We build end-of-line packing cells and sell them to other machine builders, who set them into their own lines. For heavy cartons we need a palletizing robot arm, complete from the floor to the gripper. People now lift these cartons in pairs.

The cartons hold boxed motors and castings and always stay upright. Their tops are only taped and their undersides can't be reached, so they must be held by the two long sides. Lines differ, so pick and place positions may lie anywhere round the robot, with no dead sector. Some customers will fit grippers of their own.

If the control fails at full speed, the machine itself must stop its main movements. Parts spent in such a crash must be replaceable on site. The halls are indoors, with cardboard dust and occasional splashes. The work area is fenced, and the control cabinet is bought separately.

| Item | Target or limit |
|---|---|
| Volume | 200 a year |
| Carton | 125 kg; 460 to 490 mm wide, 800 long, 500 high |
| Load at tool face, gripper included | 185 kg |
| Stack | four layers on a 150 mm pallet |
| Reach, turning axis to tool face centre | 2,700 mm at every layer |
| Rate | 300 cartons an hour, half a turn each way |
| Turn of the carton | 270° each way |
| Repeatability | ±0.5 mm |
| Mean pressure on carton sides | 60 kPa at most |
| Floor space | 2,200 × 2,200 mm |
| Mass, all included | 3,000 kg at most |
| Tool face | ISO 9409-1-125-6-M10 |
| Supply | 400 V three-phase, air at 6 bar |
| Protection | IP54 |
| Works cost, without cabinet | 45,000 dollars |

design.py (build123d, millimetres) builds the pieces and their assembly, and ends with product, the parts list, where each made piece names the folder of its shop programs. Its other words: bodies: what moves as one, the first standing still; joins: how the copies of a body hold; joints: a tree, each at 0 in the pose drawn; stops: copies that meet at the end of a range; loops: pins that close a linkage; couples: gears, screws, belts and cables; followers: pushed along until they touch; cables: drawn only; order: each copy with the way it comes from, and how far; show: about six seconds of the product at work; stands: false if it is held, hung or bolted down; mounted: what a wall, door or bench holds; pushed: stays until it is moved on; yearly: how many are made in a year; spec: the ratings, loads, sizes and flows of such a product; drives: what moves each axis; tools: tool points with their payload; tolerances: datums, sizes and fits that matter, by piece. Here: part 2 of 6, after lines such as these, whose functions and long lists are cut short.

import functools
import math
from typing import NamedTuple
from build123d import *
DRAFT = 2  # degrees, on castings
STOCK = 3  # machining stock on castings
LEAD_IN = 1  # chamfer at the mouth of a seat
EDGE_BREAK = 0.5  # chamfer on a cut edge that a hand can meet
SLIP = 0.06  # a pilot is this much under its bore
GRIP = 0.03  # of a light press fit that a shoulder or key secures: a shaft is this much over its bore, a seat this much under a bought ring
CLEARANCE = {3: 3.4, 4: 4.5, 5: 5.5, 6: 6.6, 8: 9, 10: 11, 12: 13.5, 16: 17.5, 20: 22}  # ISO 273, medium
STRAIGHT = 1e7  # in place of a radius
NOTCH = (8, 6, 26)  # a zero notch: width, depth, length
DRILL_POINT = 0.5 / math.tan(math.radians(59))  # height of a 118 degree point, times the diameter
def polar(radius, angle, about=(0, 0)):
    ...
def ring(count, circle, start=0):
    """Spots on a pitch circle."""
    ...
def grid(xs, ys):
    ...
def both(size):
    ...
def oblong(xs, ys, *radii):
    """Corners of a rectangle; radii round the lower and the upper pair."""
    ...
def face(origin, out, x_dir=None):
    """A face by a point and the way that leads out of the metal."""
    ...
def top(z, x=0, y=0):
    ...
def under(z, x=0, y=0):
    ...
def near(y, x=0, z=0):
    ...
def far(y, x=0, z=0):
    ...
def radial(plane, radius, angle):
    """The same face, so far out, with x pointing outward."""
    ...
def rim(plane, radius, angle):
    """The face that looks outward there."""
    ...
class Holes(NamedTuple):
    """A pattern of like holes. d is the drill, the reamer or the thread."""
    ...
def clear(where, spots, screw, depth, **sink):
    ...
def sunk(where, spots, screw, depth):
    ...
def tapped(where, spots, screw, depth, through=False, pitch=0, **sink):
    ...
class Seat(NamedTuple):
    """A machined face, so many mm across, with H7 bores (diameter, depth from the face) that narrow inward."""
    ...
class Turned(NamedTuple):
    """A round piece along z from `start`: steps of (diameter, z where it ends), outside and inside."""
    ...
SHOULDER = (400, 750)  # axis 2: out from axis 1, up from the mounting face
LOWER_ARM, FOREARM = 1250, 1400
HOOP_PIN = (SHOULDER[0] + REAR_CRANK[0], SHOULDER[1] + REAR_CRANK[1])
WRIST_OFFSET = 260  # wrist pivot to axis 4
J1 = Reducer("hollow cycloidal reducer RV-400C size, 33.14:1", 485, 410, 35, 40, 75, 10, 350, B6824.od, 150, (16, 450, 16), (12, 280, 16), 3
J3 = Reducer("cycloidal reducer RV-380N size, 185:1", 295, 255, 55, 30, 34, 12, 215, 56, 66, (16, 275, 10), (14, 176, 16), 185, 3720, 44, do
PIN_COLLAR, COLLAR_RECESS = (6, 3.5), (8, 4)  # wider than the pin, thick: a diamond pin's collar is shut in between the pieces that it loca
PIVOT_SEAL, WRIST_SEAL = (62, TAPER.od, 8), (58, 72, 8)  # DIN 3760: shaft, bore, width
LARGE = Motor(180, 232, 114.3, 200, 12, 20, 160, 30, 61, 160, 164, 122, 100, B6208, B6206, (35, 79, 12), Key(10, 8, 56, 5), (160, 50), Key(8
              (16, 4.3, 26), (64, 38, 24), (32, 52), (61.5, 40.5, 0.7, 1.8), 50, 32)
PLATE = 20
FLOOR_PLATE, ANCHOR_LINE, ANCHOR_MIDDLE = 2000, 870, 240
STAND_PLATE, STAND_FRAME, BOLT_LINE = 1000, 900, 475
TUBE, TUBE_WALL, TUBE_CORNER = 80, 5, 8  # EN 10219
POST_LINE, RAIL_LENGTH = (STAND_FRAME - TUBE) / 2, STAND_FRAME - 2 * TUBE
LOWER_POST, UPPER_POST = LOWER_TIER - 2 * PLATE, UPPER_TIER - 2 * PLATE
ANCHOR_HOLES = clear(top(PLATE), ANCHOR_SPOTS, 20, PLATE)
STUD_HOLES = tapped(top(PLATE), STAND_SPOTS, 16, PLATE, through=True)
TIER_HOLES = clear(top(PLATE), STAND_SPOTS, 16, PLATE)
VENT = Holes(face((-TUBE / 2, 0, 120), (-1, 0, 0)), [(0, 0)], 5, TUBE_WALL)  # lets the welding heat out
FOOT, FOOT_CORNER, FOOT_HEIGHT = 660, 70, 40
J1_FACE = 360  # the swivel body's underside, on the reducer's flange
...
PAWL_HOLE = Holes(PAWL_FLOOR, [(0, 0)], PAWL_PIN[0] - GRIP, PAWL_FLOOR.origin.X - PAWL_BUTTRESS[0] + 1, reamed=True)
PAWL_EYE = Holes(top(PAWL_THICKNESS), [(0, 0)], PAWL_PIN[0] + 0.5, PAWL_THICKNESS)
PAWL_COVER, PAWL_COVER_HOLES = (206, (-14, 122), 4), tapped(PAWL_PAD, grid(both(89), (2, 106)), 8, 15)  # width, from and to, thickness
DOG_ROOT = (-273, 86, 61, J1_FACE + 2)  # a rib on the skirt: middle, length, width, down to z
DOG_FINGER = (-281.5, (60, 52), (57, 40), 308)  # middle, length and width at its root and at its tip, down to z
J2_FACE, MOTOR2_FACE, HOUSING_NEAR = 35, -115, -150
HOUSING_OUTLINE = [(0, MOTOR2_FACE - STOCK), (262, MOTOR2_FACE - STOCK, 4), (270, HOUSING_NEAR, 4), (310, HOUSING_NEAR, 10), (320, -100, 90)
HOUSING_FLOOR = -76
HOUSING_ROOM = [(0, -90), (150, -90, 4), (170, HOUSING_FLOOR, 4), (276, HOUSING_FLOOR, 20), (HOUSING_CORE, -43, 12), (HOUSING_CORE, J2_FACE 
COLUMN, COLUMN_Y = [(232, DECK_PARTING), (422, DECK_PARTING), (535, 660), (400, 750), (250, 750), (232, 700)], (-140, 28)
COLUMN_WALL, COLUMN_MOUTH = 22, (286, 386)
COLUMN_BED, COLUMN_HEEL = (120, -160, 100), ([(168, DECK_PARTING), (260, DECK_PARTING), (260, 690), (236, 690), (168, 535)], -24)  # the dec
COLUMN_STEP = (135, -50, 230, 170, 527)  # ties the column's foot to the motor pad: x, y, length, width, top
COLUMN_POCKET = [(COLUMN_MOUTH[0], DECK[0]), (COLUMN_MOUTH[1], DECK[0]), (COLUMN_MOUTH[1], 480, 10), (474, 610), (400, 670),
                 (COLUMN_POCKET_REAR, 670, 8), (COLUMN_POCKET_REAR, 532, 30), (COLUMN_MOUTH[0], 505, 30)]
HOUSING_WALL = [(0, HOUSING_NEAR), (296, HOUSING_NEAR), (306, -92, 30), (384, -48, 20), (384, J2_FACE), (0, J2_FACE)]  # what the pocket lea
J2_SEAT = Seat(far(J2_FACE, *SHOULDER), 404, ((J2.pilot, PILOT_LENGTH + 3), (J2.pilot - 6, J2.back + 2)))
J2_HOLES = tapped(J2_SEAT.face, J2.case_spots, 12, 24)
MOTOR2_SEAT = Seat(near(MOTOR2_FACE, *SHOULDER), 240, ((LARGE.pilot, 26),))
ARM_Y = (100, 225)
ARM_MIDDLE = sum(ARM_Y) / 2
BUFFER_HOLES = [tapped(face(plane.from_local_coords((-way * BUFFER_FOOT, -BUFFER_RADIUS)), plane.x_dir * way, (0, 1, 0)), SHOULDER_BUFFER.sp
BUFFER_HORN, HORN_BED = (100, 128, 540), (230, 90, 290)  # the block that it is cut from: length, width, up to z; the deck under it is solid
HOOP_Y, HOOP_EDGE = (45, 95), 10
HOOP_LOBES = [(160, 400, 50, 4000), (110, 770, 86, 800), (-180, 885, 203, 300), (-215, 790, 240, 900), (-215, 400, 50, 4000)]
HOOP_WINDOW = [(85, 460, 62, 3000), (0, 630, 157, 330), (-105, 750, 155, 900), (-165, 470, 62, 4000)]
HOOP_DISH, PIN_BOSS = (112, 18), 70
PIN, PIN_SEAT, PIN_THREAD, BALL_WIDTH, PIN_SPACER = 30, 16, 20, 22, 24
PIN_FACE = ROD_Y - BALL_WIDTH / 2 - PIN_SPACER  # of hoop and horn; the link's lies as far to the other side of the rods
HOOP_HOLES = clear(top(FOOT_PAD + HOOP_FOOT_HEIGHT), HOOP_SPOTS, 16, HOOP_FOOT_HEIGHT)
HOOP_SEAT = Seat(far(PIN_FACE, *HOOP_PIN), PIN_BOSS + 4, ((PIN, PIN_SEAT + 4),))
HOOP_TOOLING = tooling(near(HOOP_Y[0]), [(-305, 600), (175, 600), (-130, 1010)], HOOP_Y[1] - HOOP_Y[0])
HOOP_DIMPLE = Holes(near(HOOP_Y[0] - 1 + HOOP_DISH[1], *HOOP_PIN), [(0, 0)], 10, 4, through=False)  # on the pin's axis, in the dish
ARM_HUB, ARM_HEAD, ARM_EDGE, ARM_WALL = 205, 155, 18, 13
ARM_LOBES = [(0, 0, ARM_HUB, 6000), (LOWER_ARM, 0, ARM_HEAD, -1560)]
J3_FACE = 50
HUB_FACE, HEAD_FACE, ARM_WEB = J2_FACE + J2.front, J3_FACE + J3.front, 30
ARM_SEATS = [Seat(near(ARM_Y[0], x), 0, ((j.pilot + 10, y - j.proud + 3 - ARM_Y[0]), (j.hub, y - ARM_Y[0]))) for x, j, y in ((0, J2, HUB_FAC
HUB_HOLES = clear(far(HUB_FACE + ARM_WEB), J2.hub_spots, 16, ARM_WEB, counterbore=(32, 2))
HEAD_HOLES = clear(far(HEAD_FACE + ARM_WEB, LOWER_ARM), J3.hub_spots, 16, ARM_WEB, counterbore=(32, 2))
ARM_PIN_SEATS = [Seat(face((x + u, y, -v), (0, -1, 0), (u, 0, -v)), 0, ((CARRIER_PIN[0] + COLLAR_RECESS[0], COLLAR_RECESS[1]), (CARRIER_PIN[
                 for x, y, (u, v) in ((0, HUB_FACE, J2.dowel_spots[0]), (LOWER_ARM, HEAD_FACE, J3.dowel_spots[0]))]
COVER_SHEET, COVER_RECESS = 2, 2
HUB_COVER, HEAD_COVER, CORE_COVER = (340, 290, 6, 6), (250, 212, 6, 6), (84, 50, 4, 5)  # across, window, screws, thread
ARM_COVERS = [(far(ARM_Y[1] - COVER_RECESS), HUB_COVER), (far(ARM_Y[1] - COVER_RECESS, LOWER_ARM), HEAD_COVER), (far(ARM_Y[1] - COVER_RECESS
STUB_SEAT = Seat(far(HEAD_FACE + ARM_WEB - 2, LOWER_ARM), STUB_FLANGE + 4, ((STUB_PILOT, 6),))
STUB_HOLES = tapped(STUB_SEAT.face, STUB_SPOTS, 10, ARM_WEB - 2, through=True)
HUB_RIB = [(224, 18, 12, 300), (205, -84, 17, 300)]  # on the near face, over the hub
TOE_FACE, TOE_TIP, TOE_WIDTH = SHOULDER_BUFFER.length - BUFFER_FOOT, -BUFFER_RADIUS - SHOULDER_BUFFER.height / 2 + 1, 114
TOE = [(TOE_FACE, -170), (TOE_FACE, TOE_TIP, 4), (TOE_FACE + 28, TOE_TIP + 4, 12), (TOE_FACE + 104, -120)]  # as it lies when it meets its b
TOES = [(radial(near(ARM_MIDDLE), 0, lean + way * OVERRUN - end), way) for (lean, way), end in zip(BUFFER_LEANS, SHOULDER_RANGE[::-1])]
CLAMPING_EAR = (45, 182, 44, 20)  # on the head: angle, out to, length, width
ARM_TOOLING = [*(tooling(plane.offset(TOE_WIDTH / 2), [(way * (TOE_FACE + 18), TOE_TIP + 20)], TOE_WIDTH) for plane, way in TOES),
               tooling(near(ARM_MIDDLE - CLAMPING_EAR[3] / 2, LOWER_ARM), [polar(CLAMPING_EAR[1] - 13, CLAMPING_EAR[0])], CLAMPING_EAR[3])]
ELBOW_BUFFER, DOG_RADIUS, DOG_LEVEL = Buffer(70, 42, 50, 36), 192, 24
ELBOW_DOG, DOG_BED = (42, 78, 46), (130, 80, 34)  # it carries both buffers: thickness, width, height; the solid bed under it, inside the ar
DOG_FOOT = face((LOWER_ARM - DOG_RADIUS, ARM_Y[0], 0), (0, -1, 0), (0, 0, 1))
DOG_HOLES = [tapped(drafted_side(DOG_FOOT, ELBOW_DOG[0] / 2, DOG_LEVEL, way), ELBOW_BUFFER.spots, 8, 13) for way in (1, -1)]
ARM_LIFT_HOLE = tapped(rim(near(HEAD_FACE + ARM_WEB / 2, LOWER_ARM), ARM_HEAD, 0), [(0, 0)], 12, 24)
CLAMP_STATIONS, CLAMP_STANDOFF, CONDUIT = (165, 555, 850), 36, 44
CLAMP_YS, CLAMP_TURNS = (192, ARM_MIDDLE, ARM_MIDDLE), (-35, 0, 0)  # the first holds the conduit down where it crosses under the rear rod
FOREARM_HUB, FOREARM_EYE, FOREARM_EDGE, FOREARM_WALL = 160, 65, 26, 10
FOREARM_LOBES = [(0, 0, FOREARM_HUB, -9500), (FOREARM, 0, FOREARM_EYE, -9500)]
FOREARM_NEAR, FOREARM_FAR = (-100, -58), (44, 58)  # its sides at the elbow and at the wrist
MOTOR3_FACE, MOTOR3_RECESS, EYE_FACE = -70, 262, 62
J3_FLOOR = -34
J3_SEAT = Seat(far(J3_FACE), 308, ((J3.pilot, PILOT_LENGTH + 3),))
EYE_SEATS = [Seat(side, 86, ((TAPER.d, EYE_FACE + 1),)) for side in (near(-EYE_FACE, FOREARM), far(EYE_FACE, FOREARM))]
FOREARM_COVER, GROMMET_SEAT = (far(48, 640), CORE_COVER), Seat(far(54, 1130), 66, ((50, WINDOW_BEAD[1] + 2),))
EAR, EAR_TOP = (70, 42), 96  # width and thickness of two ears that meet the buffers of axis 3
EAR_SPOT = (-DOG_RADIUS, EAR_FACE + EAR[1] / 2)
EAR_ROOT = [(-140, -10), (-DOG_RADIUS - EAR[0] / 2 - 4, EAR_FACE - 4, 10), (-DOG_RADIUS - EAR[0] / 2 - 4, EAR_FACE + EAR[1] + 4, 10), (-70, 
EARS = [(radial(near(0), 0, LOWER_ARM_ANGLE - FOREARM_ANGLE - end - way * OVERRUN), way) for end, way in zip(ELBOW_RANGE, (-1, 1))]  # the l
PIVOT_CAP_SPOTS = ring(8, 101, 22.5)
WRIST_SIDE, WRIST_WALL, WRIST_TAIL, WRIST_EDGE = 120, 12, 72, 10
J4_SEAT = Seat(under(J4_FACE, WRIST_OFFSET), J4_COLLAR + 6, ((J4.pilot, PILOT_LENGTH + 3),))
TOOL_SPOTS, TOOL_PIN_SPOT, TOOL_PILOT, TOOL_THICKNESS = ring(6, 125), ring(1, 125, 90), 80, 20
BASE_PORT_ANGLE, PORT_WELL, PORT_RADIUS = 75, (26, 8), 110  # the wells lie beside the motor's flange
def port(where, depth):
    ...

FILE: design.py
BASE_PORTS = [port(rim(top(243), 295, BASE_PORT_ANGLE), 18.5), port(radial(TUBE_SEAT.face, 63, -BASE_PORT_ANGLE), BASE_FLOOR - BASE_ROOF - 2)]  # a hose joins the two
J1_PORT = port(top(COLUMN_STEP[4], 135, -60), COLUMN_STEP[4] - GEAR_ROOF)  # above the gears
J2_PORT = port(near(MOTOR2_FACE + PORT_WELL[1], *polar(PORT_RADIUS, 90, SHOULDER)), HOUSING_FLOOR - MOTOR2_FACE - PORT_WELL[1])
J3_PORTS = [port(near(MOTOR3_FACE + PORT_WELL[1], *polar(PORT_RADIUS, a)), J3_FLOOR - MOTOR3_FACE - PORT_WELL[1]) for a in (90, 270)]
J4_PORT = tapped(far(WRIST_SIDE, WRIST_OFFSET - 62, -52), [(0, 0)], 10, 14, pitch=1)
J4_WAY = Holes(J4_PORT.face, [(0, 0)], 9, 84, through=False)
HUB_PORT, FLANGE_PORT = port(HUB_HOLES.face, ARM_WEB), port(top(TOOL_THICKNESS - 8), TOOL_THICKNESS - 8)  # the first lies behind the hub cover
HEAD_WELL = Holes(rim(near(HEAD_FACE + 12, LOWER_ARM), ARM_HEAD, 90), [(0, 0)], 22, 6, through=False)
HEAD_PORT = tapped(HEAD_WELL.face.offset(-11), [(0, 0)], 10, 14, pitch=1)
HEAD_WAYS = [Holes(HEAD_PORT.face, [(0, 0)], 9, ARM_HEAD - 35, through=False), Holes(near(HEAD_FACE, LOWER_ARM), [(0, 26)], 8, 9, through=False)]

# Each axis has a notch in its fixed and in its moving part, cut with the reducer's seat. A gauge with two teeth drops into both
# with the arm straight ahead, the lower arm upright, the forearm level and the jaws square. Axes 2 to 4
BASE_NOTCH, SKIRT_NOTCH = radial(top(BASE_RIM), 250, -67.5), radial(J1_SEAT.face, 238, 67.5)
HOUSING_NOTCH, HUB_NOTCH = radial(J2_SEAT.face, 192, -150), radial(near(ARM_Y[0]), 192, 60)
FOREARM_NOTCH, HEAD_NOTCH = radial(J3_SEAT.face, 143, -135), radial(near(ARM_Y[0], LOWER_ARM), 143, 45)
COLLAR_NOTCH, FLANGE_NOTCH = radial(J4_SEAT.face, 94, -90), radial(top(TOOL_THICKNESS), 76, -90)

# ---------------------------------------------------------------- gripper (z = 0 is the tool flange)

ADAPTER = Turned(-16, [(200, 0), (TOOL_PILOT - SLIP, 6)], [(50, 6)], edge=1)
PILLAR_SPOTS, PILLAR_D, PILLAR_RECESS, DECK_TOP, DECK_PLATE = grid(both(71), both(36)), 36, 2, -130, 12
PILLAR = Turned(DECK_TOP - PILLAR_RECESS, [(PILLAR_D - SLIP, ADAPTER.start + PILLAR_RECESS)])
PILLAR_HOLES = [tapped(end, [(0, 0)], 16, 32) for end in (top(ADAPTER.start + PILLAR_RECESS), under(PILLAR.start))]
ADAPTER_SEATS, DECK_SEATS = ([Seat(side(z, *spot), 0, ((PILLAR_D, PILLAR_RECESS),)) for spot in PILLAR_SPOTS] for side, z in ((under, ADAPTER.start), (top, DECK_TOP)))
ADAPTER_HOLES = [sunk(top(0), PILLAR_SPOTS, 16, 16), clear(top(0), TOOL_SPOTS, 10, 16), Holes(top(0), TOOL_PIN_SPOT, 10 - GRIP, 16, reamed=True)]
FRAME_WIDTH, FRAME_Y, BEAM = 260, (-470, 200), (30, 70)
BEAM_X, BEAM_TOP = (FRAME_WIDTH - BEAM[0]) / 2, DECK_TOP - DECK_PLATE
BEAM_UNDER = BEAM_TOP - BEAM[1]
BEAM_STATIONS, BEAM_END_ZS, END_PLATE_ZS = [-425 + 145 * k for k in range(5)], (BEAM_TOP - 15, BEAM_UNDER + 15), (BEAM_TOP - 15, BEAM_UNDER + 25)
RAIL, RAIL_START, RAIL_PITCH = (20, 17.5, 350), -465, 60  # size 20 profile rail
RAIL_STATIONS = [RAIL_START + 25 + RAIL_PITCH * k for k in range(6)]
RAIL_SHOULDER, EDGE_STOCK = 3, 1  # each rail is pushed against a milled shoulder; what the mill takes off a sawn or laser-cut seat
BEAM_DOWEL, BEAM_DOWEL_YS = (10, 30), (-400, 120)  # a round dowel and a diamond pin in each beam set the two rails parallel
CARRIAGE, CARRIAGE_SPOTS, CARRIAGE_YS = (44, 77.5, 30), grid(both(16), both(18)), (-343, -210)
VALVE, VALVE_AT, VALVE_SPOTS = (44, 90, 84), (72, 148), [(0, -35), (0, 35)]
REGULATOR, REGULATOR_AT, GAUGE = (40, 90, 52), (-BEAM_X, -352), (40, 24)
HOSE_BLOCK_HOLES = tapped(face((BEAM[0] / 2, -320, BEAM_TOP - BEAM[1] / 2), (1, 0, 0)), VALVE_SPOTS, 5, 11)
BEAM_HOLES = [HOSE_BLOCK_HOLES, tapped(top(BEAM_TOP), grid([0], BEAM_STATIONS), 8, 18), tapped(under(BEAM_UNDER), [(0, -y) for y in RAIL_STATIONS], 5, 14),
              tapped(near(FRAME_Y[0]), grid([0], END_PLATE_ZS), 10, 22), tapped(far(FRAME_Y[1]), [(0, -z) for z in BEAM_END_ZS], 12, 28)]
BEAM_DOWEL_HOLES = Holes(top(BEAM_TOP), grid([0], BEAM_DOWEL_YS), BEAM_DOWEL[0], BEAM[1], reamed=True)
BEAM_COLLAR_SEAT = Seat(top(BEAM_TOP, 0, BEAM_DOWEL_YS[1]), 0, ((BEAM_DOWEL[0] + COLLAR_RECESS[0], COLLAR_RECESS[1]),))
DECK_DOWEL_HOLES = Holes(top(DECK_TOP), grid(both(BEAM_X), BEAM_DOWEL_YS), BEAM_DOWEL[0] - GRIP, DECK_PLATE, reamed=True)
CYLINDER, CYLINDER_FACE, CYLINDER_Z = (100, 110, 125, 25), -92, -200  # ISO 15552: bore, square, stroke, rod
CYLINDER_SPOTS, CYLINDER_LENGTH, CYLINDER_BOSS, ROD_STAND = grid(both(44.5), both(44.5)), 138 + CYLINDER[2], (55, 38), 51
PISTON_THREAD = (20, 1.5, 40)  # thread, pitch, length
# The rod's nut floats in a flanged housing on the lug, so that the cylinder can't bind the rails
FLOAT_HOUSING, FLOAT_NUT, FLOAT, FLOAT_SPOTS = (84, 52, 16), (30, 44, 8), 1.5, grid(both(33), [0])  # the nut's shank, its collar and the collar's thickness; play each way
JAW_TRAVEL = (-45, 80)  # shut, open
PORT_X, PORT_YS = -76, (CYLINDER_FACE + 20, CYLINDER_FACE + CYLINDER_LENGTH - 20)
SWITCH_YS = (PORT_YS[0] + 40, PORT_YS[1] - 40)
MOUNT, MOUNT_SPOTS = (180, 20, 116), grid(both(20) + both(75), [CYLINDER_FACE - 10])
MOUNT_HOLES = [clear(near(CYLINDER_FACE - MOUNT[1], 0, CYLINDER_Z), CYLINDER_SPOTS, 10, MOUNT[1]), tapped(top(BEAM_TOP), MOUNT_SPOTS, 10, 20)]
SENSOR_AT, DECK_WINDOW = (-83, 100), oblong(both(80), (-445, -160), 20, 20)
BUSH_HOLES = Holes(top(DECK_TOP), grid([PORT_X], PORT_YS) + [(-PORT_X, PORT_YS[0])], 14, DECK_PLATE)
DECK_PLATE_HOLES = [clear(top(DECK_TOP), PILLAR_SPOTS, 16, DECK_PLATE), clear(top(DECK_TOP), grid(both(BEAM_X), BEAM_STATIONS), 8, DECK_PLATE),
                    clear(top(DECK_TOP), MOUNT_SPOTS, 10, DECK_PLATE), *(tapped(top(DECK_TOP, *at), VALVE_SPOTS, 5, DECK_PLATE, through=True) for at in (VALVE_AT, REGULATOR_AT)), BUSH_HOLES,
                    tapped(top(DECK_TOP), [SENSOR_AT], 18, DECK_PLATE, through=True, pitch=1)]
END_PLATE = (270, 95, 12)
IO_BOX, IO_BOX_Z, IO_BOX_WALL, IO_LID = (125, 200, 38), -163, 3, 8  # width, height, depth; so shallow, it passes under the forearm at its steepest
IO_BOX_SPOTS, IO_LID_SPOTS = grid(both(40), (0, -40)), grid(both(55), both(92))
IO_BOARD, IO_BOARD_Z, IO_SOCKETS = (90, 60), 38, grid((-32, -20, -8, 6.5, 27), [14])
GLAND, GLAND_NUT = (12, 8, 16, 22, 6.5), (17, 4)  # thread, its length, body, its length, bore; across flats, height
END_PLATE_HOLES = [clear(near(FRAME_Y[0] - END_PLATE[2]), grid(both(BEAM_X), END_PLATE_ZS), 10, END_PLATE[2]),
                   tapped(near(FRAME_Y[0] - END_PLATE[2], 0, IO_BOX_Z), IO_BOX_SPOTS, 5, END_PLATE[2], through=True)]
JAW_WIDTH, JAW_PLATE, JAW_CORNER, JAW_BOTTOM, JAW_OUTSIDE = 290, 20, 15, -974, -290
JAW_WINDOW, JAW_WINDOWS = 75, grid(both(68), (-708, -868))
HEAD_TOP, HEAD_PLATE, HEAD_Y = BEAM_UNDER - CARRIAGE[2], 15, (-382, -171)
JAW_TOP, JAW_MIDDLE = HEAD_TOP - HEAD_PLATE, JAW_OUTSIDE + JAW_PLATE / 2
GUSSET, GUSSET_YS, GUSSET_ZS = (88, 66, 20), (JAW_OUTSIDE - 70, JAW_OUTSIDE - 40), (JAW_TOP - 50,)
LUG, LUG_FACE = (180, 20, 70), CYLINDER_FACE - ROD_STAND + JAW_TRAVEL[0]  # it also stiffens the head between the braces
BRACE, BRACE_X, BRACE_YS, BRACE_ZS = (20, 99, 49, -535, -630), 56, (-228, -186), (-290, -555, -610)  # thickness, depth at its top, depth below, from z, to z
JAW_SPOTS, LUG_SPOTS = grid((-80, 0, 80), [JAW_MIDDLE]), grid(both(30) + both(78), [LUG_FACE - LUG[1] / 2])
SLIDE_SPOTS = [(x + u, y + v) for x, y in grid(both(BEAM_X), CARRIAGE_YS) for u, v in CARRIAGE_SPOTS]
HEAD_PLATE_HOLES = [clear(top(HEAD_TOP), SLIDE_SPOTS, 5, HEAD_PLATE), sunk(top(HEAD_TOP), JAW_SPOTS, 10, HEAD_PLATE),
                    sunk(top(HEAD_TOP), grid(both(BEAM_X), GUSSET_YS), 8, HEAD_PLATE), clear(top(HEAD_TOP), LUG_SPOTS, 10, HEAD_PLATE),
                    sunk(top(HEAD_TOP), grid(both(BRACE_X), BRACE_YS), 10, HEAD_PLATE)]
JAW_INSIDE = JAW_OUTSIDE + JAW_PLATE
MOVING_JAW_HOLES = [tapped(top(JAW_TOP), JAW_SPOTS, 10, 24), sunk(far(JAW_INSIDE), [(x, -z) for x, z in grid(both(BEAM_X), GUSSET_ZS)], 8, JAW_PLATE),
                    clear(near(JAW_OUTSIDE), grid(both(BRACE_X), BRACE_ZS[:1]), 10, JAW_PLATE), tapped(far(JAW_INSIDE), [(x, -z) for x, z in grid(both(BRACE_X), BRACE_ZS[1:])], 8, 13)]
BRACE_HOLES = [tapped(top(JAW_TOP), grid([0], BRACE_YS), 10, 23), tapped(near(JAW_INSIDE), [(0, BRACE_ZS[0])], 10, 23), clear(far(JAW_INSIDE + BRACE[2]), [(0, -z) for z in BRACE_ZS[1:]], 8, BRACE[2])]
GUSSET_HOLES = [tapped(top(JAW_TOP), grid([0], GUSSET_YS), 8, 14), tapped(far(JAW_OUTSIDE), [(0, -z) for z in GUSSET_ZS], 8, 18)]
LUG_BACK = near(LUG_FACE - LUG[1], 0, CYLINDER_Z)
LUG_HOLES = [tapped(under(HEAD_TOP), [(x, -y) for x, y in LUG_SPOTS], 10, 22), Holes(LUG_BACK, [(0, 0)], FLOAT_NUT[0] + 2 * FLOAT + 1, LUG[1]), tapped(LUG_BACK, FLOAT_SPOTS, 8, LUG[1], through=True)]
JAW_RIB, RIB_ZS = (20, 75, -900), [-225, *(-300 - 85 * k for k in range(5)), -788]  # thickness, depth, down to z
FIXED_JAW_WINDOW = oblong(both(75), (-640, -255), 20, 20)
FIXED_JAW_HOLES = [sunk(far(FRAME_Y[1] + JAW_PLATE), [(x, -z) for x, z in grid(both(BEAM_X), BEAM_END_ZS)], 12, JAW_PLATE),
                   sunk(near(FRAME_Y[1]), grid(both(BEAM_X), RIB_ZS), 10, JAW_PLATE)]
JAW_RIB_HOLES = tapped(near(FRAME_Y[1] + JAW_PLATE), grid([0], RIB_ZS), 10, 18)
PAD, PAD_TOP_Z = 5, -655


# ================================================================ sketches and features

ON_BASE = (Align.CENTER, Align.CENTER, Align.MIN)


def outline(points, plane=Plane.XY):
    """A closed polygon; a third number rounds that corner."""
    with BuildSketch() as sketch:
        with BuildLine():
            Polyline([p[:2] for p in points], close=True)
        make_face()
        for x, y, *radius in points:
            if radius:
                fillet(sketch.vertices().sort_by_distance((x, y, 0))[0], radius[0])
    return plane * sketch.sketch


def half_section(points, plane=Plane.XY):
    """(diameter, height) corners, to be revolved about the plane's normal."""
    return outline([(d / 2, *rest) for d, *rest in points], Plane(plane.origin, x_dir=plane.x_dir, z_dir=-plane.y_dir))


def normal(plane):
    return Axis(plane.origin, plane.z_dir)


def blend_circles(lobes):
    """Each lobe's circle and that of the arc which leads on to the next; a negative radius is hollow."""
    circles = []
    for (x, y, r, arc), (u, v, s, _) in zip(lobes, lobes[1:] + lobes[:1]):
        here, step = Vector(x, y), Vector(u - x, v - y)
        along = (step.length**2 + (arc - r) ** 2 - (arc - s) ** 2) / (2 * step.length)
        aside = math.copysign(math.sqrt((arc - r) ** 2 - along**2), arc - r)
        circles += [(here, r), (here + (step * along + Vector(-step.Y, step.X) * aside) / step.length, arc)]
    return circles


def blended(lobes, plane, inset=0):
    """A smooth outline, anticlockwise round lobes (x, y, radius, radius of the arc to the next lobe)."""
    circles = [(centre, r - inset) for centre, r in blend_circles(lobes)]
    meets = [p + (q - p) * r / (r - s) for (p, r), (q, s) in zip(circles, circles[1:] + circles[:1])]
    with BuildSketch(plane) as sketch:
        with BuildLine():
            for (centre, r), start, end in zip(circles, meets[-1:] + meets, meets):
                radial = (start - centre) / r
                Line(start, end) if r > STRAIGHT / 2 else TangentArc(start, end, tangent=(-radial.Y, radial.X))
        make_face()
    return sketch.sketch


def rims(part, axis=Axis.Y):
    """The edges of the two outermost flat faces."""
    flats = part.faces().filter_by(GeomType.PLANE).sort_by(axis)
    return flats[0].edges() + flats[-1].edges()


def borders(part, *planes):
    """The outlines of the faces that lie in these planes."""
    return ShapeList(flat.outer_wire() for plane in planes for flat in part.faces().filter_by(plane) if abs(plane.to_local_coords(flat.center()).Z) < 0.01)


def slab(lobes, ys, edge, inset=0, window=None, broken=fillet):
    """A cast plate between two y, drafted from its middle, with its edges broken."""
    half = (ys[1] - ys[0]) / 2
    with BuildPart() as plate:
        extrude(blended(lobes, near(sum(ys) / 2), inset), half, both=True, taper=DRAFT)
        if window:
            for y, way in zip(ys, (1, -1)):
                extrude(blended(window, near(y), -half * math.tan(math.radians(DRAFT))), half, dir=(0, way, 0), taper=DRAFT, mode=Mode.SUBTRACT)
        broken(rims(plate.part), edge)
    return plate.part


def boss(plane, d, height, edge=0, mode=Mode.ADD):
    """A drafted round boss that stands on a plane."""
    tip = d - 2 * height * math.tan(math.radians(DRAFT))
    revolve(half_section([(0, 0), (d, 0), (tip, height, edge) if edge else (tip, height), (0, height)], plane), normal(plane), mode=mode)


def disc(plane, d, height, mode=Mode.ADD):
    with Locations(plane):
        Cylinder(d / 2, height, align=ON_BASE, mode=mode)


def pad(plane, length, width, height, corner=8):
    """A drafted block that stands on a plane."""
    with BuildSketch(plane) as sketch:
        RectangleRounded(length, width, corner)
    return Solid.extrude_taper(sketch.sketch.face(), plane.z_dir * height, DRAFT)


def hole_section(holes):
    """The hole as drill, tap or reamer leave it."""
    d, depth = holes.d, holes.depth
    mouth = [(d, 0)]
    if holes.counterbore:
        across, sink = holes.counterbore
        mouth = [(across, 0), (across, -sink), (d, -sink)]
    if holes.countersink:
        mouth = [(holes.countersink, 0), (d, (d - holes.countersink) / 2)]
    if holes.through:
        return [(0, 0), *mouth, (d, -depth), (0, -depth)]
    core, floor = core_hole(holes)
    return [(0, 0), *mouth, *[(d, -depth), (core, -depth)] * (core < d), (core, -floor), (0, -floor - core * DRILL_POINT)]


def core_hole(holes):
    """Diameter and depth of the drill that goes before a tap or reamer."""
    d = round(holes.d - holes.pitch + 0.01, 1) if holes.pitch else round(holes.d) - 0.25 if holes.reamed else holes.d
    return d, holes.depth + (0 if holes.through else 3 * holes.pitch or 2)


def places(holes, lift=0):
    """Where each hole of a pattern lies, with z out of the face."""
    return [holes.face.location * Pos(x, y, lift) for x, y in holes.spots]


def drill(*patterns):
    for holes in patterns:
        tool = Solid.revolve(half_section(hole_section(holes)).face(), 360, Axis.Z)
        with Locations(*places(holes)):
            add(tool, mode=Mode.SUBTRACT)


def bore(*seats):
    for seat in seats:
        points, z = [(0, seat.stock), (seat.across, seat.stock), (seat.across, 0)] if seat.across else [(0, 0)], 0
        for k, (d, depth) in enumerate(seat.bores):
            points += [(d + 2 * LEAD_IN, z)] * bool(seat.lead_in(k)) + [(d, z - seat.lead_in(k)), (d, -depth)]
            z = -depth
        revolve(half_section([*points, (0, z)], seat.face), normal(seat.face), mode=Mode.SUBTRACT)


def flank(piece, steps, way):
    """One side of a turned section, with its proud corners chamfered; way is 1 outside and -1 inside."""
    start, edge, points, ds = piece.start, piece.edge, [], [None, *(d for d, _ in steps), None]
    reliefs = [0 < k < len(steps) - 1 and way > 0 and ds[k] > ds[k + 1] < ds[k + 2] for k in range(len(steps))]
    for k, (d, end) in enumerate(steps):
        for z, other, along in ((start, k - 1, 1), (end, k + 1, -1)):
            drop = 2 * edge if ds[other + 1] is None else (d - ds[other + 1]) * way / 2
            cut = min(piece.bevels.get(z, edge), drop) if d and drop > 0 and not (0 <= other < len(steps) and reliefs[other]) else 0
            points += [(d - 2 * cut * way, z), (d, z + cut * along)][::along] if cut else [(d, z)]
        start = end
    return [p for p, q in zip(points, [None, *points]) if p != q]


def turned_section(piece):
    """The half section of a turned piece."""
    inside = flank(piece, piece.inside or [(0, piece.outside[-1][1])], -1)
    outside = flank(piece, piece.outside, 1)
    if inside[0][0] > outside[0][0] - 0.1:
        raise ValueError("no land at the end of a turned piece")
    return half_section(outside + inside[::-1])


def gear_gaps(teeth, plane):
    """All that a 20 degree hob takes from the blank; a tooth is centred on +x."""
    pitch = MODULE * teeth / 2
    base, root, tip = pitch * math.cos(math.radians(20)), pitch - 1.25 * MODULE, pitch + MODULE + 0.5
    involute = lambda r: math.tan(math.acos(min(base / r, 1))) - math.acos(min(base / r, 1))
    half_gap = lambda r: math.degrees((math.pi * MODULE / 2 + BACKLASH) / (2 * pitch) + involute(r) - involute(pitch))
    start = max(base, root)
    with BuildSketch() as gap:
        with BuildLine():
            for side in (1, -1):
                ThreePointArc(*(polar(r, side * half_gap(r)) for r in (start, (2 * start + tip) / 3, tip)))
            Polyline(*(polar(r, side * half_gap(r)) for side in (1, -1) for r in sorted({start, root})[::-side]))
            Line(polar(tip, half_gap(tip)), polar(tip, -half_gap(tip)))
        make_face()
    with BuildSketch(plane) as gaps:
        with PolarLocations(0, teeth, 180 / teeth):
            add(gap.sketch)
    return gaps.sketch


def notch(*planes):
    """An end mill's slot that runs out along a face's x."""
    width, depth, length = NOTCH
    for plane in planes:
        with BuildSketch(plane.offset(-depth)) as slot:
            with Locations((length / 2, 0)):
                SlotCenterToCenter(length, width)
        extrude(slot.sketch, depth + 1, mode=Mode.SUBTRACT)


def cover_holes(where, cover):
    across, window, count, screw = cover
    return tapped(where, ring(count, (across + window) / 2, 180 / count), screw, 14, through=cover is not HEAD_COVER)


def cover_seat(where, cover):
    return Seat(where, cover[0] + 2)


def motor_holes(seat, motor):
    return tapped(seat.face, motor.mount_spots, motor.screw, motor.screw + 11)


def pin_thread(seat, through=False):
    """The M20 behind a rod pin's seat."""
    return tapped(seat.face.offset(-seat.bores[0][1]), [(0, 0)], PIN_THREAD, 24 if through else 26, through)


def port_wells(ports):
    for holes in ports:
        boss(holes.face.offset(PORT_WELL[1] + STOCK + 1).reverse(), PORT_WELL[0], PORT_WELL[1] + STOCK + 1, edge=3, mode=Mode.SUBTRACT)


def cap_holes(seat):
    return tapped(seat.face, PIVOT_CAP_SPOTS, 6, 14)


def clamp_face(station, y):
    """The lower arm's hollow rear edge, so far from the shoulder."""
    centre, radius = blend_circles(ARM_LOBES)[-1]
    out = Vector(centre.X - station, 0, math.sqrt(radius**2 - (centre.X - station) ** 2)).normalized()
    return face(Vector(centre.X, y, centre.Y) + out * (radius + 1 + abs(y - ARM_MIDDLE) * math.tan(math.radians(DRAFT))), out)


CLAMP_HOLES = [tapped(clamp_face(*spot), [(0, 0)], 10, ARM_WALL + 3, through=True) for spot in zip(CLAMP_STATIONS, CLAMP_YS)]
FOREARM_COVER_HOLES = cover_holes(*FOREARM_COVER)._replace(through=False)


# ================================================================ stand

def square_plate(side, *patterns):
    with BuildPart() as plate:
        with BuildSketch():
            RectangleRounded(side, side, 5)
        extrude(amount=PLATE)
        chamfer(rims(plate.part, Axis.Z), EDGE_BREAK)
        drill(*patterns)
    return plate.part


def make_floor_plate():
    return square_plate(FLOOR_PLATE, ANCHOR_HOLES, STUD_HOLES)


def make_tier_plate():
    return square_plate(STAND_PLATE, TIER_HOLES)


def make_top_plate():
    return square_plate(STAND_PLATE, ROBOT_HOLES, *ROBOT_PIN_HOLES)


def square_tube(length):
    with BuildPart() as tube:
        with BuildSketch():
            RectangleRounded(TUBE, TUBE, TUBE_CORNER)
            RectangleRounded(TUBE - 2 * TUBE_WALL, TUBE - 2 * TUBE_WALL, TUBE_CORNER - TUBE_WALL, mode=Mode.SUBTRACT)
        extrude(amount=length)
        drill(VENT)
    return tube.part


def make_lower_post():
    return square_tube(LOWER_POST)


def make_upper_post():
    return square_tube(UPPER_POST)


def make_stand_rail():
    return square_tube(RAIL_LENGTH)

# ================================================================ base

def pawl_pocket():
    """Its flanks touch the pawl's waist and clear its foot. Above them the drum is flat, which leaves the pawl room to bend."""
    flare = math.radians(POCKET_FLARE)
    radius = PAWL_WAIST[1] + PAWL_WAIST[0] * math.sin(math.radians(PAWL_SWING) - flare)
    apex = -radius / math.sin(flare)
    mouth = (POCKET_TOP - apex) * math.tan(flare)
    side = [(mouth, POCKET_TOP, 4), (FOOT / 2, POCKET_TOP), (FOOT / 2, BASE_RIM)]
    return extrude(outline([(0, apex, radius), *side, *((-x, *rest) for x, *rest in side[::-1])], PAWL_FLOOR), 60, dir=PAWL_FLOOR.z_dir, mode=Mode.PRIVATE)


@functools.cache
def base_skin():
    with BuildPart() as skin:
        with BuildSketch(top(-STOCK)):
            RectangleRounded(FOOT, FOOT, FOOT_CORNER)
        extrude(amount=FOOT_HEIGHT + STOCK, taper=DRAFT)
        fillet(skin.faces().sort_by(Axis.Z)[-1].edges(), 6)
        revolve(half_section(BASE_OUTLINE), Axis.Z)
        pad_sides = [(-PAWL_PAD_WIDTH / 2, -40), (PAWL_PAD_WIDTH / 2, -40), (PAWL_PAD_WIDTH / 2 - 6, POCKET_TOP + 5), (6 - PAWL_PAD_WIDTH / 2, POCKET_TOP + 5)]
        extrude(outline(pad_sides, PAWL_PAD), 45, dir=-PAWL_PAD.z_dir)
        add(pawl_pocket(), mode=Mode.SUBTRACT)
        with BuildSketch(top(-STOCK, DUCT_FACE + 44)):
            RectangleRounded(100, DUCT_WIDTH, 6)
        extrude(amount=DUCT_HEIGHT + STOCK, taper=1)
        split(bisect_by=face((DUCT_FACE, 0, 0), (1, 0, 0)))
    return skin.part


@functools.cache
def base_room():
    """The ribbed hollow, and the window that leads to the connector box."""
    width, height, centre = DUCT_WINDOW
    with BuildPart() as room:
        revolve(half_section(BASE_ROOM), Axis.Z)
        for k in range(BASE_RIBS):
            extrude(outline(BASE_RIB, Plane.XZ.rotated((0, 0, (k + 0.5) * 360 / BASE_RIBS))), RIB / 2, both=True, mode=Mode.SUBTRACT)
        split(bisect_by=Plane.YZ.offset(PAWL_BACKING), keep=Keep.BOTTOM)
        extrude(outline(oblong((PAWL_BUTTRESS[0], FOOT / 2), both(PAWL_BUTTRESS[1] / 2), 12, 12), top(-STOCK)), BASE_RIM, mode=Mode.SUBTRACT)
        with BuildSketch(face((DUCT_FACE - 10, 0, centre), (1, 0, 0))):
            RectangleRounded(height, width, 20)
        extrude(amount=90)
    return room.part


def make_base():
    with BuildPart() as base:
        add(base_skin())
        add(base_room(), mode=Mode.SUBTRACT)
        split(bisect_by=top(0))
        bore(BASE_SEAT, TUBE_SEAT)
        drill(BASE_HOLES, BASE_DOWEL_HOLES, CARRIER_HOLES, BOX_HOLES, WINDOW_CLAMP_HOLES, *EARTH_HOLES, BASE_TOOLING[0], *BASE_PORTS)
        drill(BASE_LIFT_HOLES, PAWL_HOLE, PAWL_COVER_HOLES)
        notch(BASE_NOTCH)
    return base.part


def make_stop_pawl():
    """It stands along +y from its eye."""
    with BuildPart() as pawl:
        extrude(blended(PAWL_LOBES, Plane.XY), PAWL_THICKNESS)
        drill(PAWL_EYE)
    return pawl.part


def make_pawl_cover():
    width, heights, thickness = PAWL_COVER
    return plate(top(thickness), oblong(both(width / 2), heights, 8, 8), thickness, clear(top(thickness), PAWL_COVER_HOLES.spots, 8, thickness))


def make_cable_tube():
    with BuildPart() as tube:
        revolve(turned_section(CABLE_TUBE), Axis.Z)
    return tube.part


def bent_strip(points, sheet, plane):
    """The section of bent sheet that lies left of a line; the inside radius is one thickness."""
    ways = [(Vector(b) - Vector(a)).normalized() for a, b in zip(points, points[1:])]
    lefts = [Vector(-w.Y, w.X) for w in ways]
    mitres = [lefts[0], *((a + b) / (1 + a.dot(b)) for a, b in zip(lefts, lefts[1:])), lefts[-1]]
    turns = [0, *(a.cross(b).Z for a, b in zip(ways, ways[1:])), 0]
    line = [(*p, *([sheet * (2 if t > 0 else 1)] if t else [])) for p, t in zip(points, turns)]
    other = [(p[0] + m.X * sheet, p[1] + m.Y * sheet, *([sheet * (1 if t > 0 else 2)] if t else [])) for p, m, t in zip(points, mitres, turns)]
    return outline(line + other[::-1], plane)


def make_box_hood():
    """Top and sides of the connector box, with a hatch."""
    half = BOX_WIDTH / 2
    with BuildPart() as hood:
        section = bent_strip([(half, BOX_BOTTOM), (half, BOX_TOP), (-half, BOX_TOP), (-half, BOX_BOTTOM)], BOX_SHEET, Plane.YZ.offset(BOX_RIM))
        extrude(section, BOX_RIM - BOX_HEEL, dir=(-1, 0, 0))
        side = [(DUCT_FACE, BOX_BOTTOM), (DUCT_FACE, BOX_TOP), (BOX_BROW, BOX_TOP), (BOX_BROW, BOX_TOP - 2 * BOX_SHEET), (BOX_HEEL, BOX_BOTTOM)]
        extrude(outline(side, near(0)), BOX_WIDTH, both=True, mode=Mode.INTERSECT)
        with BuildSketch(HATCH_HOLES.face):
            RectangleRounded(*HATCH, 6)
        extrude(amount=-BOX_SHEET, mode=Mode.SUBTRACT)
        drill(HATCH_HOLES)
    return hood.part


def make_box_flange():
    """Welded to hood and floor; it presses the box's seal on the base."""
    with BuildPart() as flange:
        with BuildSketch(face((BOX_RIM, 0, BOX_MIDDLE), (1, 0, 0))):
            RectangleRounded(BOX_TOP - BOX_BOTTOM + 2 * BOX_SHEET, BOX_WIDTH + 2 * BOX_FLANGE, 6)
            RectangleRounded(*BOX_MOUTH, 6, mode=Mode.SUBTRACT)
        extrude(amount=BOX_SHEET)
        drill(clear(BOX_HOLES.face.offset(SEAL_GAP + BOX_SHEET), BOX_SPOTS, 8, BOX_SHEET))
    return flange.part


def make_hatch_lid():
    with BuildPart() as lid:
        with BuildSketch():
            RectangleRounded(*HATCH_LID, 8)
        extrude(amount=COVER_SHEET)
        drill(clear(top(COVER_SHEET), HATCH_SPOTS, 4, COVER_SHEET))
    return lid.part


def make_harness_plate():
    """Holds the insert that grips the bundle; there is one before the cable tube and one after it."""
    length, width, thickness = HARNESS_PLATE
    with BuildPart() as clamp:
        with BuildSketch():
            RectangleRounded(length, width, 30)
            Circle(HARNESS_EYE / 2, mode=Mode.SUBTRACT)
        extrude(amount=thickness)
        drill(clear(top(thickness), HARNESS_SPOTS, 6, thickness))
    return clamp.part


def board_spots(size):
    return grid(both(size[0] / 2 - BOARD_EDGE), both(size[1] / 2 - BOARD_EDGE))


INLET_HOLES = tapped(BOX_BACK, [(x + u, y + v) for x, y in INLETS for u, v in INLET_SPOTS], 4, BOX_SHEET, through=True)
STANDOFF_HOLES = Holes(top(BOX_BOTTOM + BOX_SHEET, *BATTERY_BOARD_AT), board_spots(BATTERY_BOARD), STANDOFF[0], BOX_SHEET)
BATTERY_HOLES = tapped(top(BOX_BOTTOM + BOX_SHEET, *BATTERY_AT), BATTERY_SPOTS, 4, BOX_SHEET, through=True)


def make_box_back():
    """The sloping connector wall and the floor, welded into the hood."""
    tip = polar(BOX_BACK_LENGTH, BOX_SLOPE, (BOX_HEEL, BOX_BOTTOM))
    with BuildPart() as back:
        extrude(bent_strip([tip, (BOX_HEEL, BOX_BOTTOM), (BOX_RIM, BOX_BOTTOM)], BOX_SHEET, near(0)), BOX_BACK_WIDTH / 2, both=True)
        with BuildSketch(BOX_BACK):
            with Locations(*INLETS):
                Rectangle(*INLET_WINDOW)
            with Locations(AIR_INLET):
                Circle(AIR_INLET_HOLE / 2)
        extrude(amount=-BOX_SHEET, mode=Mode.SUBTRACT)
        drill(INLET_HOLES, STANDOFF_HOLES, BATTERY_HOLES)
    return back.part


def bare_board(size):
    with BuildPart() as board:
        Box(*size, BOARD_THICKNESS, align=ON_BASE)
        drill(Holes(top(BOARD_THICKNESS), board_spots(size), 3.2, BOARD_THICKNESS))
    return board.part


def make_battery_board():
    return bare_board(BATTERY_BOARD)


# ================================================================ swivel body and hoop

@functools.cache
def swivel_deck_pockets():
    with BuildPart() as pockets:
        extrude(blended(DECK_LOBES, top(DECK[0] - 1), DECK_WALL), DECK[1] - DECK_WALL - DECK[0] + 1, taper=DRAFT * 2)
        fillet(pockets.faces().sort_by(Axis.Z)[-1].edges(), 8)
        boss(under(DECK[1]), SKIRT + 21, DECK[1] - DECK[0] + 10, mode=Mode.SUBTRACT)
        for x in HOOP_FEET:
            boss(under(DECK[1], x, HOOP_SPOTS[0][1]), *HOOP_BOSS, edge=6, mode=Mode.SUBTRACT)
        for x, y0, y1 in (COLUMN_BED, HORN_BED):
            add(pad(under(DECK[1], x + 200, (y0 + y1) / 2), 400, y1 - y0, DECK[1] - DECK_BED), mode=Mode.SUBTRACT)
        x, length, width, z = DOG_ROOT  # its rib runs on into the rim, and feeds it
        add(pad(under(DECK_PARTING, x - length / 2), length, width, DECK_PARTING - z), mode=Mode.SUBTRACT)
    return pockets.part


def deck_step():
    """What the deck's front corner lacks. It opens upward, with draft."""
    (length, width, height), front = BUFFER_HORN, BUFFER_HOLES[1].face
    with BuildPart() as step:
        extrude(outline(oblong((front.origin.X - 10, front.origin.X + 2 * length), (ARM_MIDDLE - width / 2 - 8, ARM_MIDDLE + width)), top(DECK_STEP)), height - DECK_STEP, taper=-DRAFT)
        split(bisect_by=front)
    return step.part


def buffer_horn():
    """A wedge between the feet of the two buffers."""
    length, width, height = BUFFER_HORN
    with BuildPart() as horn:
        add(pad(top(DECK_STEP, BUFFER_HOLES[1].face.origin.X + 10 - length / 2, ARM_MIDDLE), length, width, height - DECK_STEP, corner=4))
        for holes in BUFFER_HOLES:
            split(bisect_by=holes.face, keep=Keep.BOTTOM)
    return horn.part


@functools.cache
def swivel_deck():
    """Deck, skirt and pads, with the pockets underneath: all that leaves the sand by itself."""
    with BuildPart() as deck:
        extrude(blended(DECK_LOBES, top(DECK_PARTING)), DECK[1] - DECK_PARTING, taper=8)
        extrude(blended(DECK_LOBES, top(DECK_PARTING)), DECK_PARTING - DECK[0], dir=(0, 0, -1), taper=DRAFT * 2)
        fillet(deck.faces().sort_by(Axis.Z)[-1].edges(), 16)
        fillet(deck.faces().sort_by(Axis.Z)[0].edges(), 6)
        add(swivel_deck_pockets(), mode=Mode.SUBTRACT)
        revolve(half_section([(0, J1_FACE - STOCK), (SKIRT - 3, J1_FACE - STOCK), (SKIRT + 2, DECK[0] - 0.5, 6), (SKIRT + 16, DECK[0]), (SKIRT + 16, DECK[0] + 1), (0, DECK[0] + 1)]), Axis.Z)
        (x, length, width, z), (finger, root, tip, end) = DOG_ROOT, DOG_FINGER
        add(pad(under(DECK_PARTING, x), length, width, DECK_PARTING - z))
        for level, size in ((z, root), (end, tip)):
            with BuildSketch(under(level, finger)):
                RectangleRounded(*size, 8)
        loft()
        x, y, length, width, height = COLUMN_STEP
        add(pad(top(DECK[1] - 1, x, y), length, width, height + 1 - DECK[1], corner=20))
        reach, across = MOTOR_PAD
        middle = Plane((*polar((GEAR_CENTRES + across / 2 - reach) / 2, MOTOR1_ANGLE), DECK[1] - 1), x_dir=(*polar(1, MOTOR1_ANGLE), 0), z_dir=(0, 0, 1))
        add(pad(middle, GEAR_CENTRES + across / 2 + reach, across, PAD_TOP + STOCK + 1 - DECK[1], corner=34))
        for x0, x1, y0, y1 in DECK_PADS:
            add(pad(top(DECK_PARTING + 1, (x0 + x1) / 2, (y0 + y1) / 2), x1 - x0, y1 - y0, FOOT_PAD + STOCK - 1 - DECK_PARTING))
        add(deck_step(), mode=Mode.SUBTRACT)
        add(buffer_horn())
    return deck.part


@functools.cache
def shoulder_housing():
    """The flared housing of axis 2 on its column."""
    axis = far(0, *SHOULDER)
    with BuildPart() as housing:
        extrude(outline(COLUMN, near(COLUMN_Y[0])), COLUMN_Y[1] - COLUMN_Y[0], dir=(0, 1, 0))
        fillet(housing.edges(), 14)
        heel, y = COLUMN_HEEL
        extrude(outline(heel, near(y)), COLUMN_Y[1] - y, dir=(0, 1, 0))
        disc(near(MOTOR2_FACE + 1, *SHOULDER), 280, 40, Mode.SUBTRACT)
        revolve(half_section(HOUSING_OUTLINE, axis), normal(axis))
        port_wells([J2_PORT])
    return housing.part


@functools.cache
def swivel_rooms():
    """The grease rooms of axes 1 and 2, and the pocket in the column."""
    gear_room = [(0, J1_FACE - STOCK), (J1.pilot - 2 * STOCK, J1_FACE - STOCK), (J1.pilot - 2 * STOCK, GEAR_ROOF, 5), (0, GEAR_ROOF)]
    axis = far(0, *SHOULDER)
    with BuildPart() as pocket:
        extrude(outline(COLUMN_POCKET, near(sum(COLUMN_Y) / 2)), (COLUMN_Y[1] - COLUMN_Y[0]) / 2 - COLUMN_WALL, both=True)
        revolve(half_section(HOUSING_WALL, axis), normal(axis), mode=Mode.SUBTRACT)
    return Solid.revolve(half_section(gear_room).face(), 360, Axis.Z), Solid.revolve(half_section(HOUSING_ROOM, axis).face(), 360, normal(axis)), pocket.part


def make_swivel_body():
    with BuildPart() as body:
        add(swivel_deck())
        add(shoulder_housing())
        add(swivel_rooms(), mode=Mode.SUBTRACT)
        with BuildSketch(MOTOR1_SEAT.face.offset(STOCK + 1)):
            with Locations((0, GEAR_CENTRES / 2)):
                Rectangle(MOTOR_PAD[1] + 4, GEAR_CENTRES + 2 * MOTOR_PAD[0] + 4)
        extrude(amount=-STOCK - 1, mode=Mode.SUBTRACT)
        for x0, x1, y0, y1 in DECK_PADS:
            with Locations(top(FOOT_PAD, (x0 + x1) / 2, (y0 + y1) / 2)):
                Box(x1 - x0, y1 - y0, STOCK + 1, align=ON_BASE, mode=Mode.SUBTRACT)
        bore(J1_SEAT, GEAR_BEARING_SEAT, TUBE_SEAL_SEAT, MOTOR1_SEAT, J2_SEAT, MOTOR2_SEAT)
        chamfer(borders(body.part, J1_SEAT.face, J2_SEAT.face, top(PAD_TOP), top(FOOT_PAD)).edges(), EDGE_BREAK)
        drill(J1_HOLES, J2_HOLES, motor_holes(MOTOR1_SEAT, LARGE), motor_holes(MOTOR2_SEAT, LARGE), *DECK_HOLES, *BUFFER_HOLES, J1_PORT, J2_PORT)
        drill(DECK_CLAMP_HOLES, *DECK_TOOLING, DECK_LIFT_HOLES)
        notch(SKIRT_NOTCH, HOUSING_NOTCH)
    return body.part


@functools.cache
def hoop_casting():
    middle, stock = sum(HOOP_Y) / 2, STOCK + 1
    with BuildPart() as hoop:
        add(slab(HOOP_LOBES, HOOP_Y, HOOP_EDGE, window=HOOP_WINDOW))
        extrude(outline(oblong(both(1000), (FOOT_PAD - stock - 1, 2000)), near(middle)), middle, both=True, taper=DRAFT, mode=Mode.INTERSECT)
        for x in HOOP_FEET:
            add(pad(far(middle, x, FOOT_PAD + HOOP_FOOT_HEIGHT / 2), HOOP_FOOT_LENGTH, HOOP_FOOT_HEIGHT + 2 * stock, HOOP_FOOT_Y - middle, corner=4))
        boss(far(HOOP_Y[1] - 2, *HOOP_PIN), PIN_BOSS, PIN_FACE + STOCK + 2 - HOOP_Y[1])
        boss(far(HOOP_Y[0] - 1, HOOP_PIN[0] + 8, HOOP_PIN[1] - 12), HOOP_DISH[0], HOOP_DISH[1], edge=5, mode=Mode.SUBTRACT)
    return hoop.part


def make_hoop():
    """The arch that anchors the rear rod; bolted to the deck"""
    with BuildPart() as hoop:
        add(hoop_casting())
        split(bisect_by=top(FOOT_PAD))
        with Locations(*(far(HOOP_Y[1] + 2, x, FOOT_PAD + HOOP_FOOT_HEIGHT + 5) for x in HOOP_FEET)):
            Box(HOOP_FOOT_LENGTH, 10, HOOP_FOOT_Y - HOOP_Y[1], align=ON_BASE, mode=Mode.SUBTRACT)
        bore(HOOP_SEAT)
        drill(HOOP_HOLES, pin_thread(HOOP_SEAT), HOOP_TOOLING, HOOP_DIMPLE)
    return hoop.part


def make_conduit_bracket():
    """The harness is laid into its open slot."""
    height = BRACKET_EYE + BRACKET_WIDTH / 2
    with BuildPart() as bracket:
        section = bent_strip([(BRACKET_Y, FOOT_PAD + height), (BRACKET_Y, FOOT_PAD), (BRACKET_Y + BRACKET_FOOT, FOOT_PAD)], BRACKET_SHEET, Plane.YZ)
        extrude(section, BRACKET_WIDTH / 2, both=True)
        fillet(bracket.edges().filter_by(Axis.Y).group_by(Axis.Z)[-1], BRACKET_CORNER)
        with BuildSketch(near(BRACKET_Y, 0, FOOT_PAD + height)):
            SlotCenterToCenter(BRACKET_WIDTH, BRACKET_SLOT, rotation=90)
        extrude(amount=-BRACKET_SHEET, mode=Mode.SUBTRACT)
        drill(FITTING_HOLES, clear(top(FOOT_PAD + BRACKET_SHEET), BRACKET_SPOTS, 8, BRACKET_SHEET))
    return bracket.part


def make_centre_gear():
    with BuildPart() as gear:
        revolve(turned_section(CENTRE_GEAR), Axis.Z)
        extrude(gear_gaps(GEAR_TEETH, top(0)), GEAR_WIDTH, dir=(0, 0, 1), mode=Mode.SUBTRACT)
        drill(CENTRE_GEAR_HOLES)
    return gear.part


def keyway(key, shaft, start, end):
    with Locations(top(start)):
        Box(key.reach(shaft), key.width, end - start, align=(Align.MIN, Align.CENTER, Align.MIN), mode=Mode.SUBTRACT)


def make_pinion():
    with BuildPart() as pinion:
        revolve(turned_section(PINION), Axis.Z)
        extrude(gear_gaps(PINION_TEETH, top(PINION_FACE[0])), PINION_FACE[1] - PINION_FACE[0], dir=(0, 0, 1), mode=Mode.SUBTRACT)
        keyway(LARGE.key, LARGE.shaft[0], PINION.start, PINION_FACE[1])
    return pinion.part


def make_pinion_washer():
    with BuildPart() as washer:
        revolve(turned_section(PINION_WASHER), Axis.Z)
    return washer.part


# ================================================================ lower arm, forearm, elbow link and wrist

@functools.cache
def lower_arm_skin():
    with BuildPart() as skin:
        add(slab(ARM_LOBES, ARM_Y, ARM_EDGE))
        extrude(blended(HUB_RIB, near(ARM_Y[0] + 2)), 26, dir=(0, -1, 0), taper=4 * DRAFT)
        fillet(skin.faces().sort_by(Axis.Y)[0].edges(), 4)
        angle, reach, length, width = CLAMPING_EAR
        with BuildSketch(near(ARM_MIDDLE, LOWER_ARM)):
            with Locations(polar(reach - length / 2, angle)):
                RectangleRounded(length, length, 6, rotation=angle)
        extrude(amount=width / 2, both=True, taper=DRAFT)
        for plane, way in TOES:
            extrude(outline([(way * x, *rest) for x, *rest in TOE[::way]], plane), TOE_WIDTH / 2, both=True, taper=DRAFT)
        add(pad(DOG_FOOT, *ELBOW_DOG, corner=3))
    return skin.part


@functools.cache
def lower_arm_room():
    """The box section's hollow, with the windows that carry its core and reach the screws."""
    with BuildPart() as room:
        add(slab(ARM_LOBES, (ARM_Y[0] + ARM_WALL, ARM_Y[1] - ARM_WALL), 6, inset=ARM_WALL, broken=chamfer))
        for x, d, y in ((0, 2 * ARM_HUB + 10, HUB_FACE), (LOWER_ARM, 2 * ARM_HEAD + 10, HEAD_FACE)):
            boss(far(ARM_Y[0], x), d, y + ARM_WEB - ARM_Y[0], edge=10, mode=Mode.SUBTRACT)
        add(pad(far(ARM_Y[0], LOWER_ARM - DOG_RADIUS + 15), *DOG_BED), mode=Mode.SUBTRACT)
        for where, (_, window, *_) in ARM_COVERS:
            disc(where.offset(-ARM_WALL - 5), window, ARM_WALL + 10)
    return room.part

def make_lower_arm():
    with BuildPart() as arm:
        add(lower_arm_skin())
        add(lower_arm_room(), mode=Mode.SUBTRACT)
        bore(*ARM_SEATS, *ARM_PIN_SEATS, STUB_SEAT, *(cover_seat(*c) for c in ARM_COVERS))
        drill(HUB_HOLES, HEAD_HOLES, STUB_HOLES, *CLAMP_HOLES, *(cover_holes(*c) for c in ARM_COVERS), *ARM_TOOLING)
        drill(*DOG_HOLES, ARM_LIFT_HOLE, HUB_PORT, HEAD_WELL, HEAD_PORT, *HEAD_WAYS)
        notch(HUB_NOTCH, HEAD_NOTCH)
    return arm.part


def round_cover(cover, eye=0):
    with BuildPart() as lid:
        with BuildSketch():
            Circle(cover[0] / 2)
            with Locations(*cover_holes(Plane.XY, cover).spots):
                Circle(CLEARANCE[cover[3]] / 2, mode=Mode.SUBTRACT)
            if eye:
                Circle(eye / 2, mode=Mode.SUBTRACT)
        extrude(amount=COVER_SHEET)
    return lid.part


def make_hub_cover():
    with BuildPart() as lid:
        add(round_cover(HUB_COVER))
        chamfer(borders(lid.part, top(COVER_SHEET)).edges(), EDGE_BREAK)
    return lid.part


def make_head_cover():
    return round_cover(HEAD_COVER, eye=PIVOT_SEAL[0] + 2)


def make_core_cover():
    return round_cover(CORE_COVER)


def forearm_beam(inset, edge):
    """The tapering beam, whose two flat sides lean toward the wrist."""
    with BuildPart() as beam:
        extrude(blended(FOREARM_LOBES, near(0), inset), 110, both=True, taper=DRAFT)
        for (root, tip), way in ((FOREARM_NEAR, 1), (FOREARM_FAR, -1)):
            split(bisect_by=Plane((0, root + way * inset, 0), z_dir=(way * (root - tip), way * FOREARM, 0)))
        fillet(rims(beam.part), edge)
    return beam.part


def ear_root(plane, way, y):
    """The web that ties an ear into the hub, from y to just under the reducer's seat."""
    return extrude(outline([(x, way * z, *r) for x, z, *r in EAR_ROOT[::way]], plane.offset(-y)), J3_FACE - 2 - y, dir=(0, 1, 0), taper=DRAFT, mode=Mode.PRIVATE)


@functools.cache
def forearm_skin():
    with BuildPart() as skin:
        add(forearm_beam(0, FOREARM_EDGE))
        boss(far(5), J3.od + 9, J3_FACE + STOCK - 5)
        for seat in EYE_SEATS:
            boss(seat.face.offset(-12), seat.across - 6, 12 + STOCK)
        boss(far(FOREARM_NEAR[0] - 8), MOTOR3_RECESS + 2, MOTOR3_FACE - STOCK - FOREARM_NEAR[0] + 8, edge=6, mode=Mode.SUBTRACT)
        port_wells(J3_PORTS)
        add(ear_root(*EARS[1], 0))
        for plane, way in EARS:
            foot = plane.shift_origin(plane.from_local_coords((EAR_SPOT[0], way * EAR_SPOT[1]))).offset(-40)
            add(pad(foot.reverse(), EAR[0] + 3, EAR[1] + 3, EAR_TOP - 40))
    return skin.part
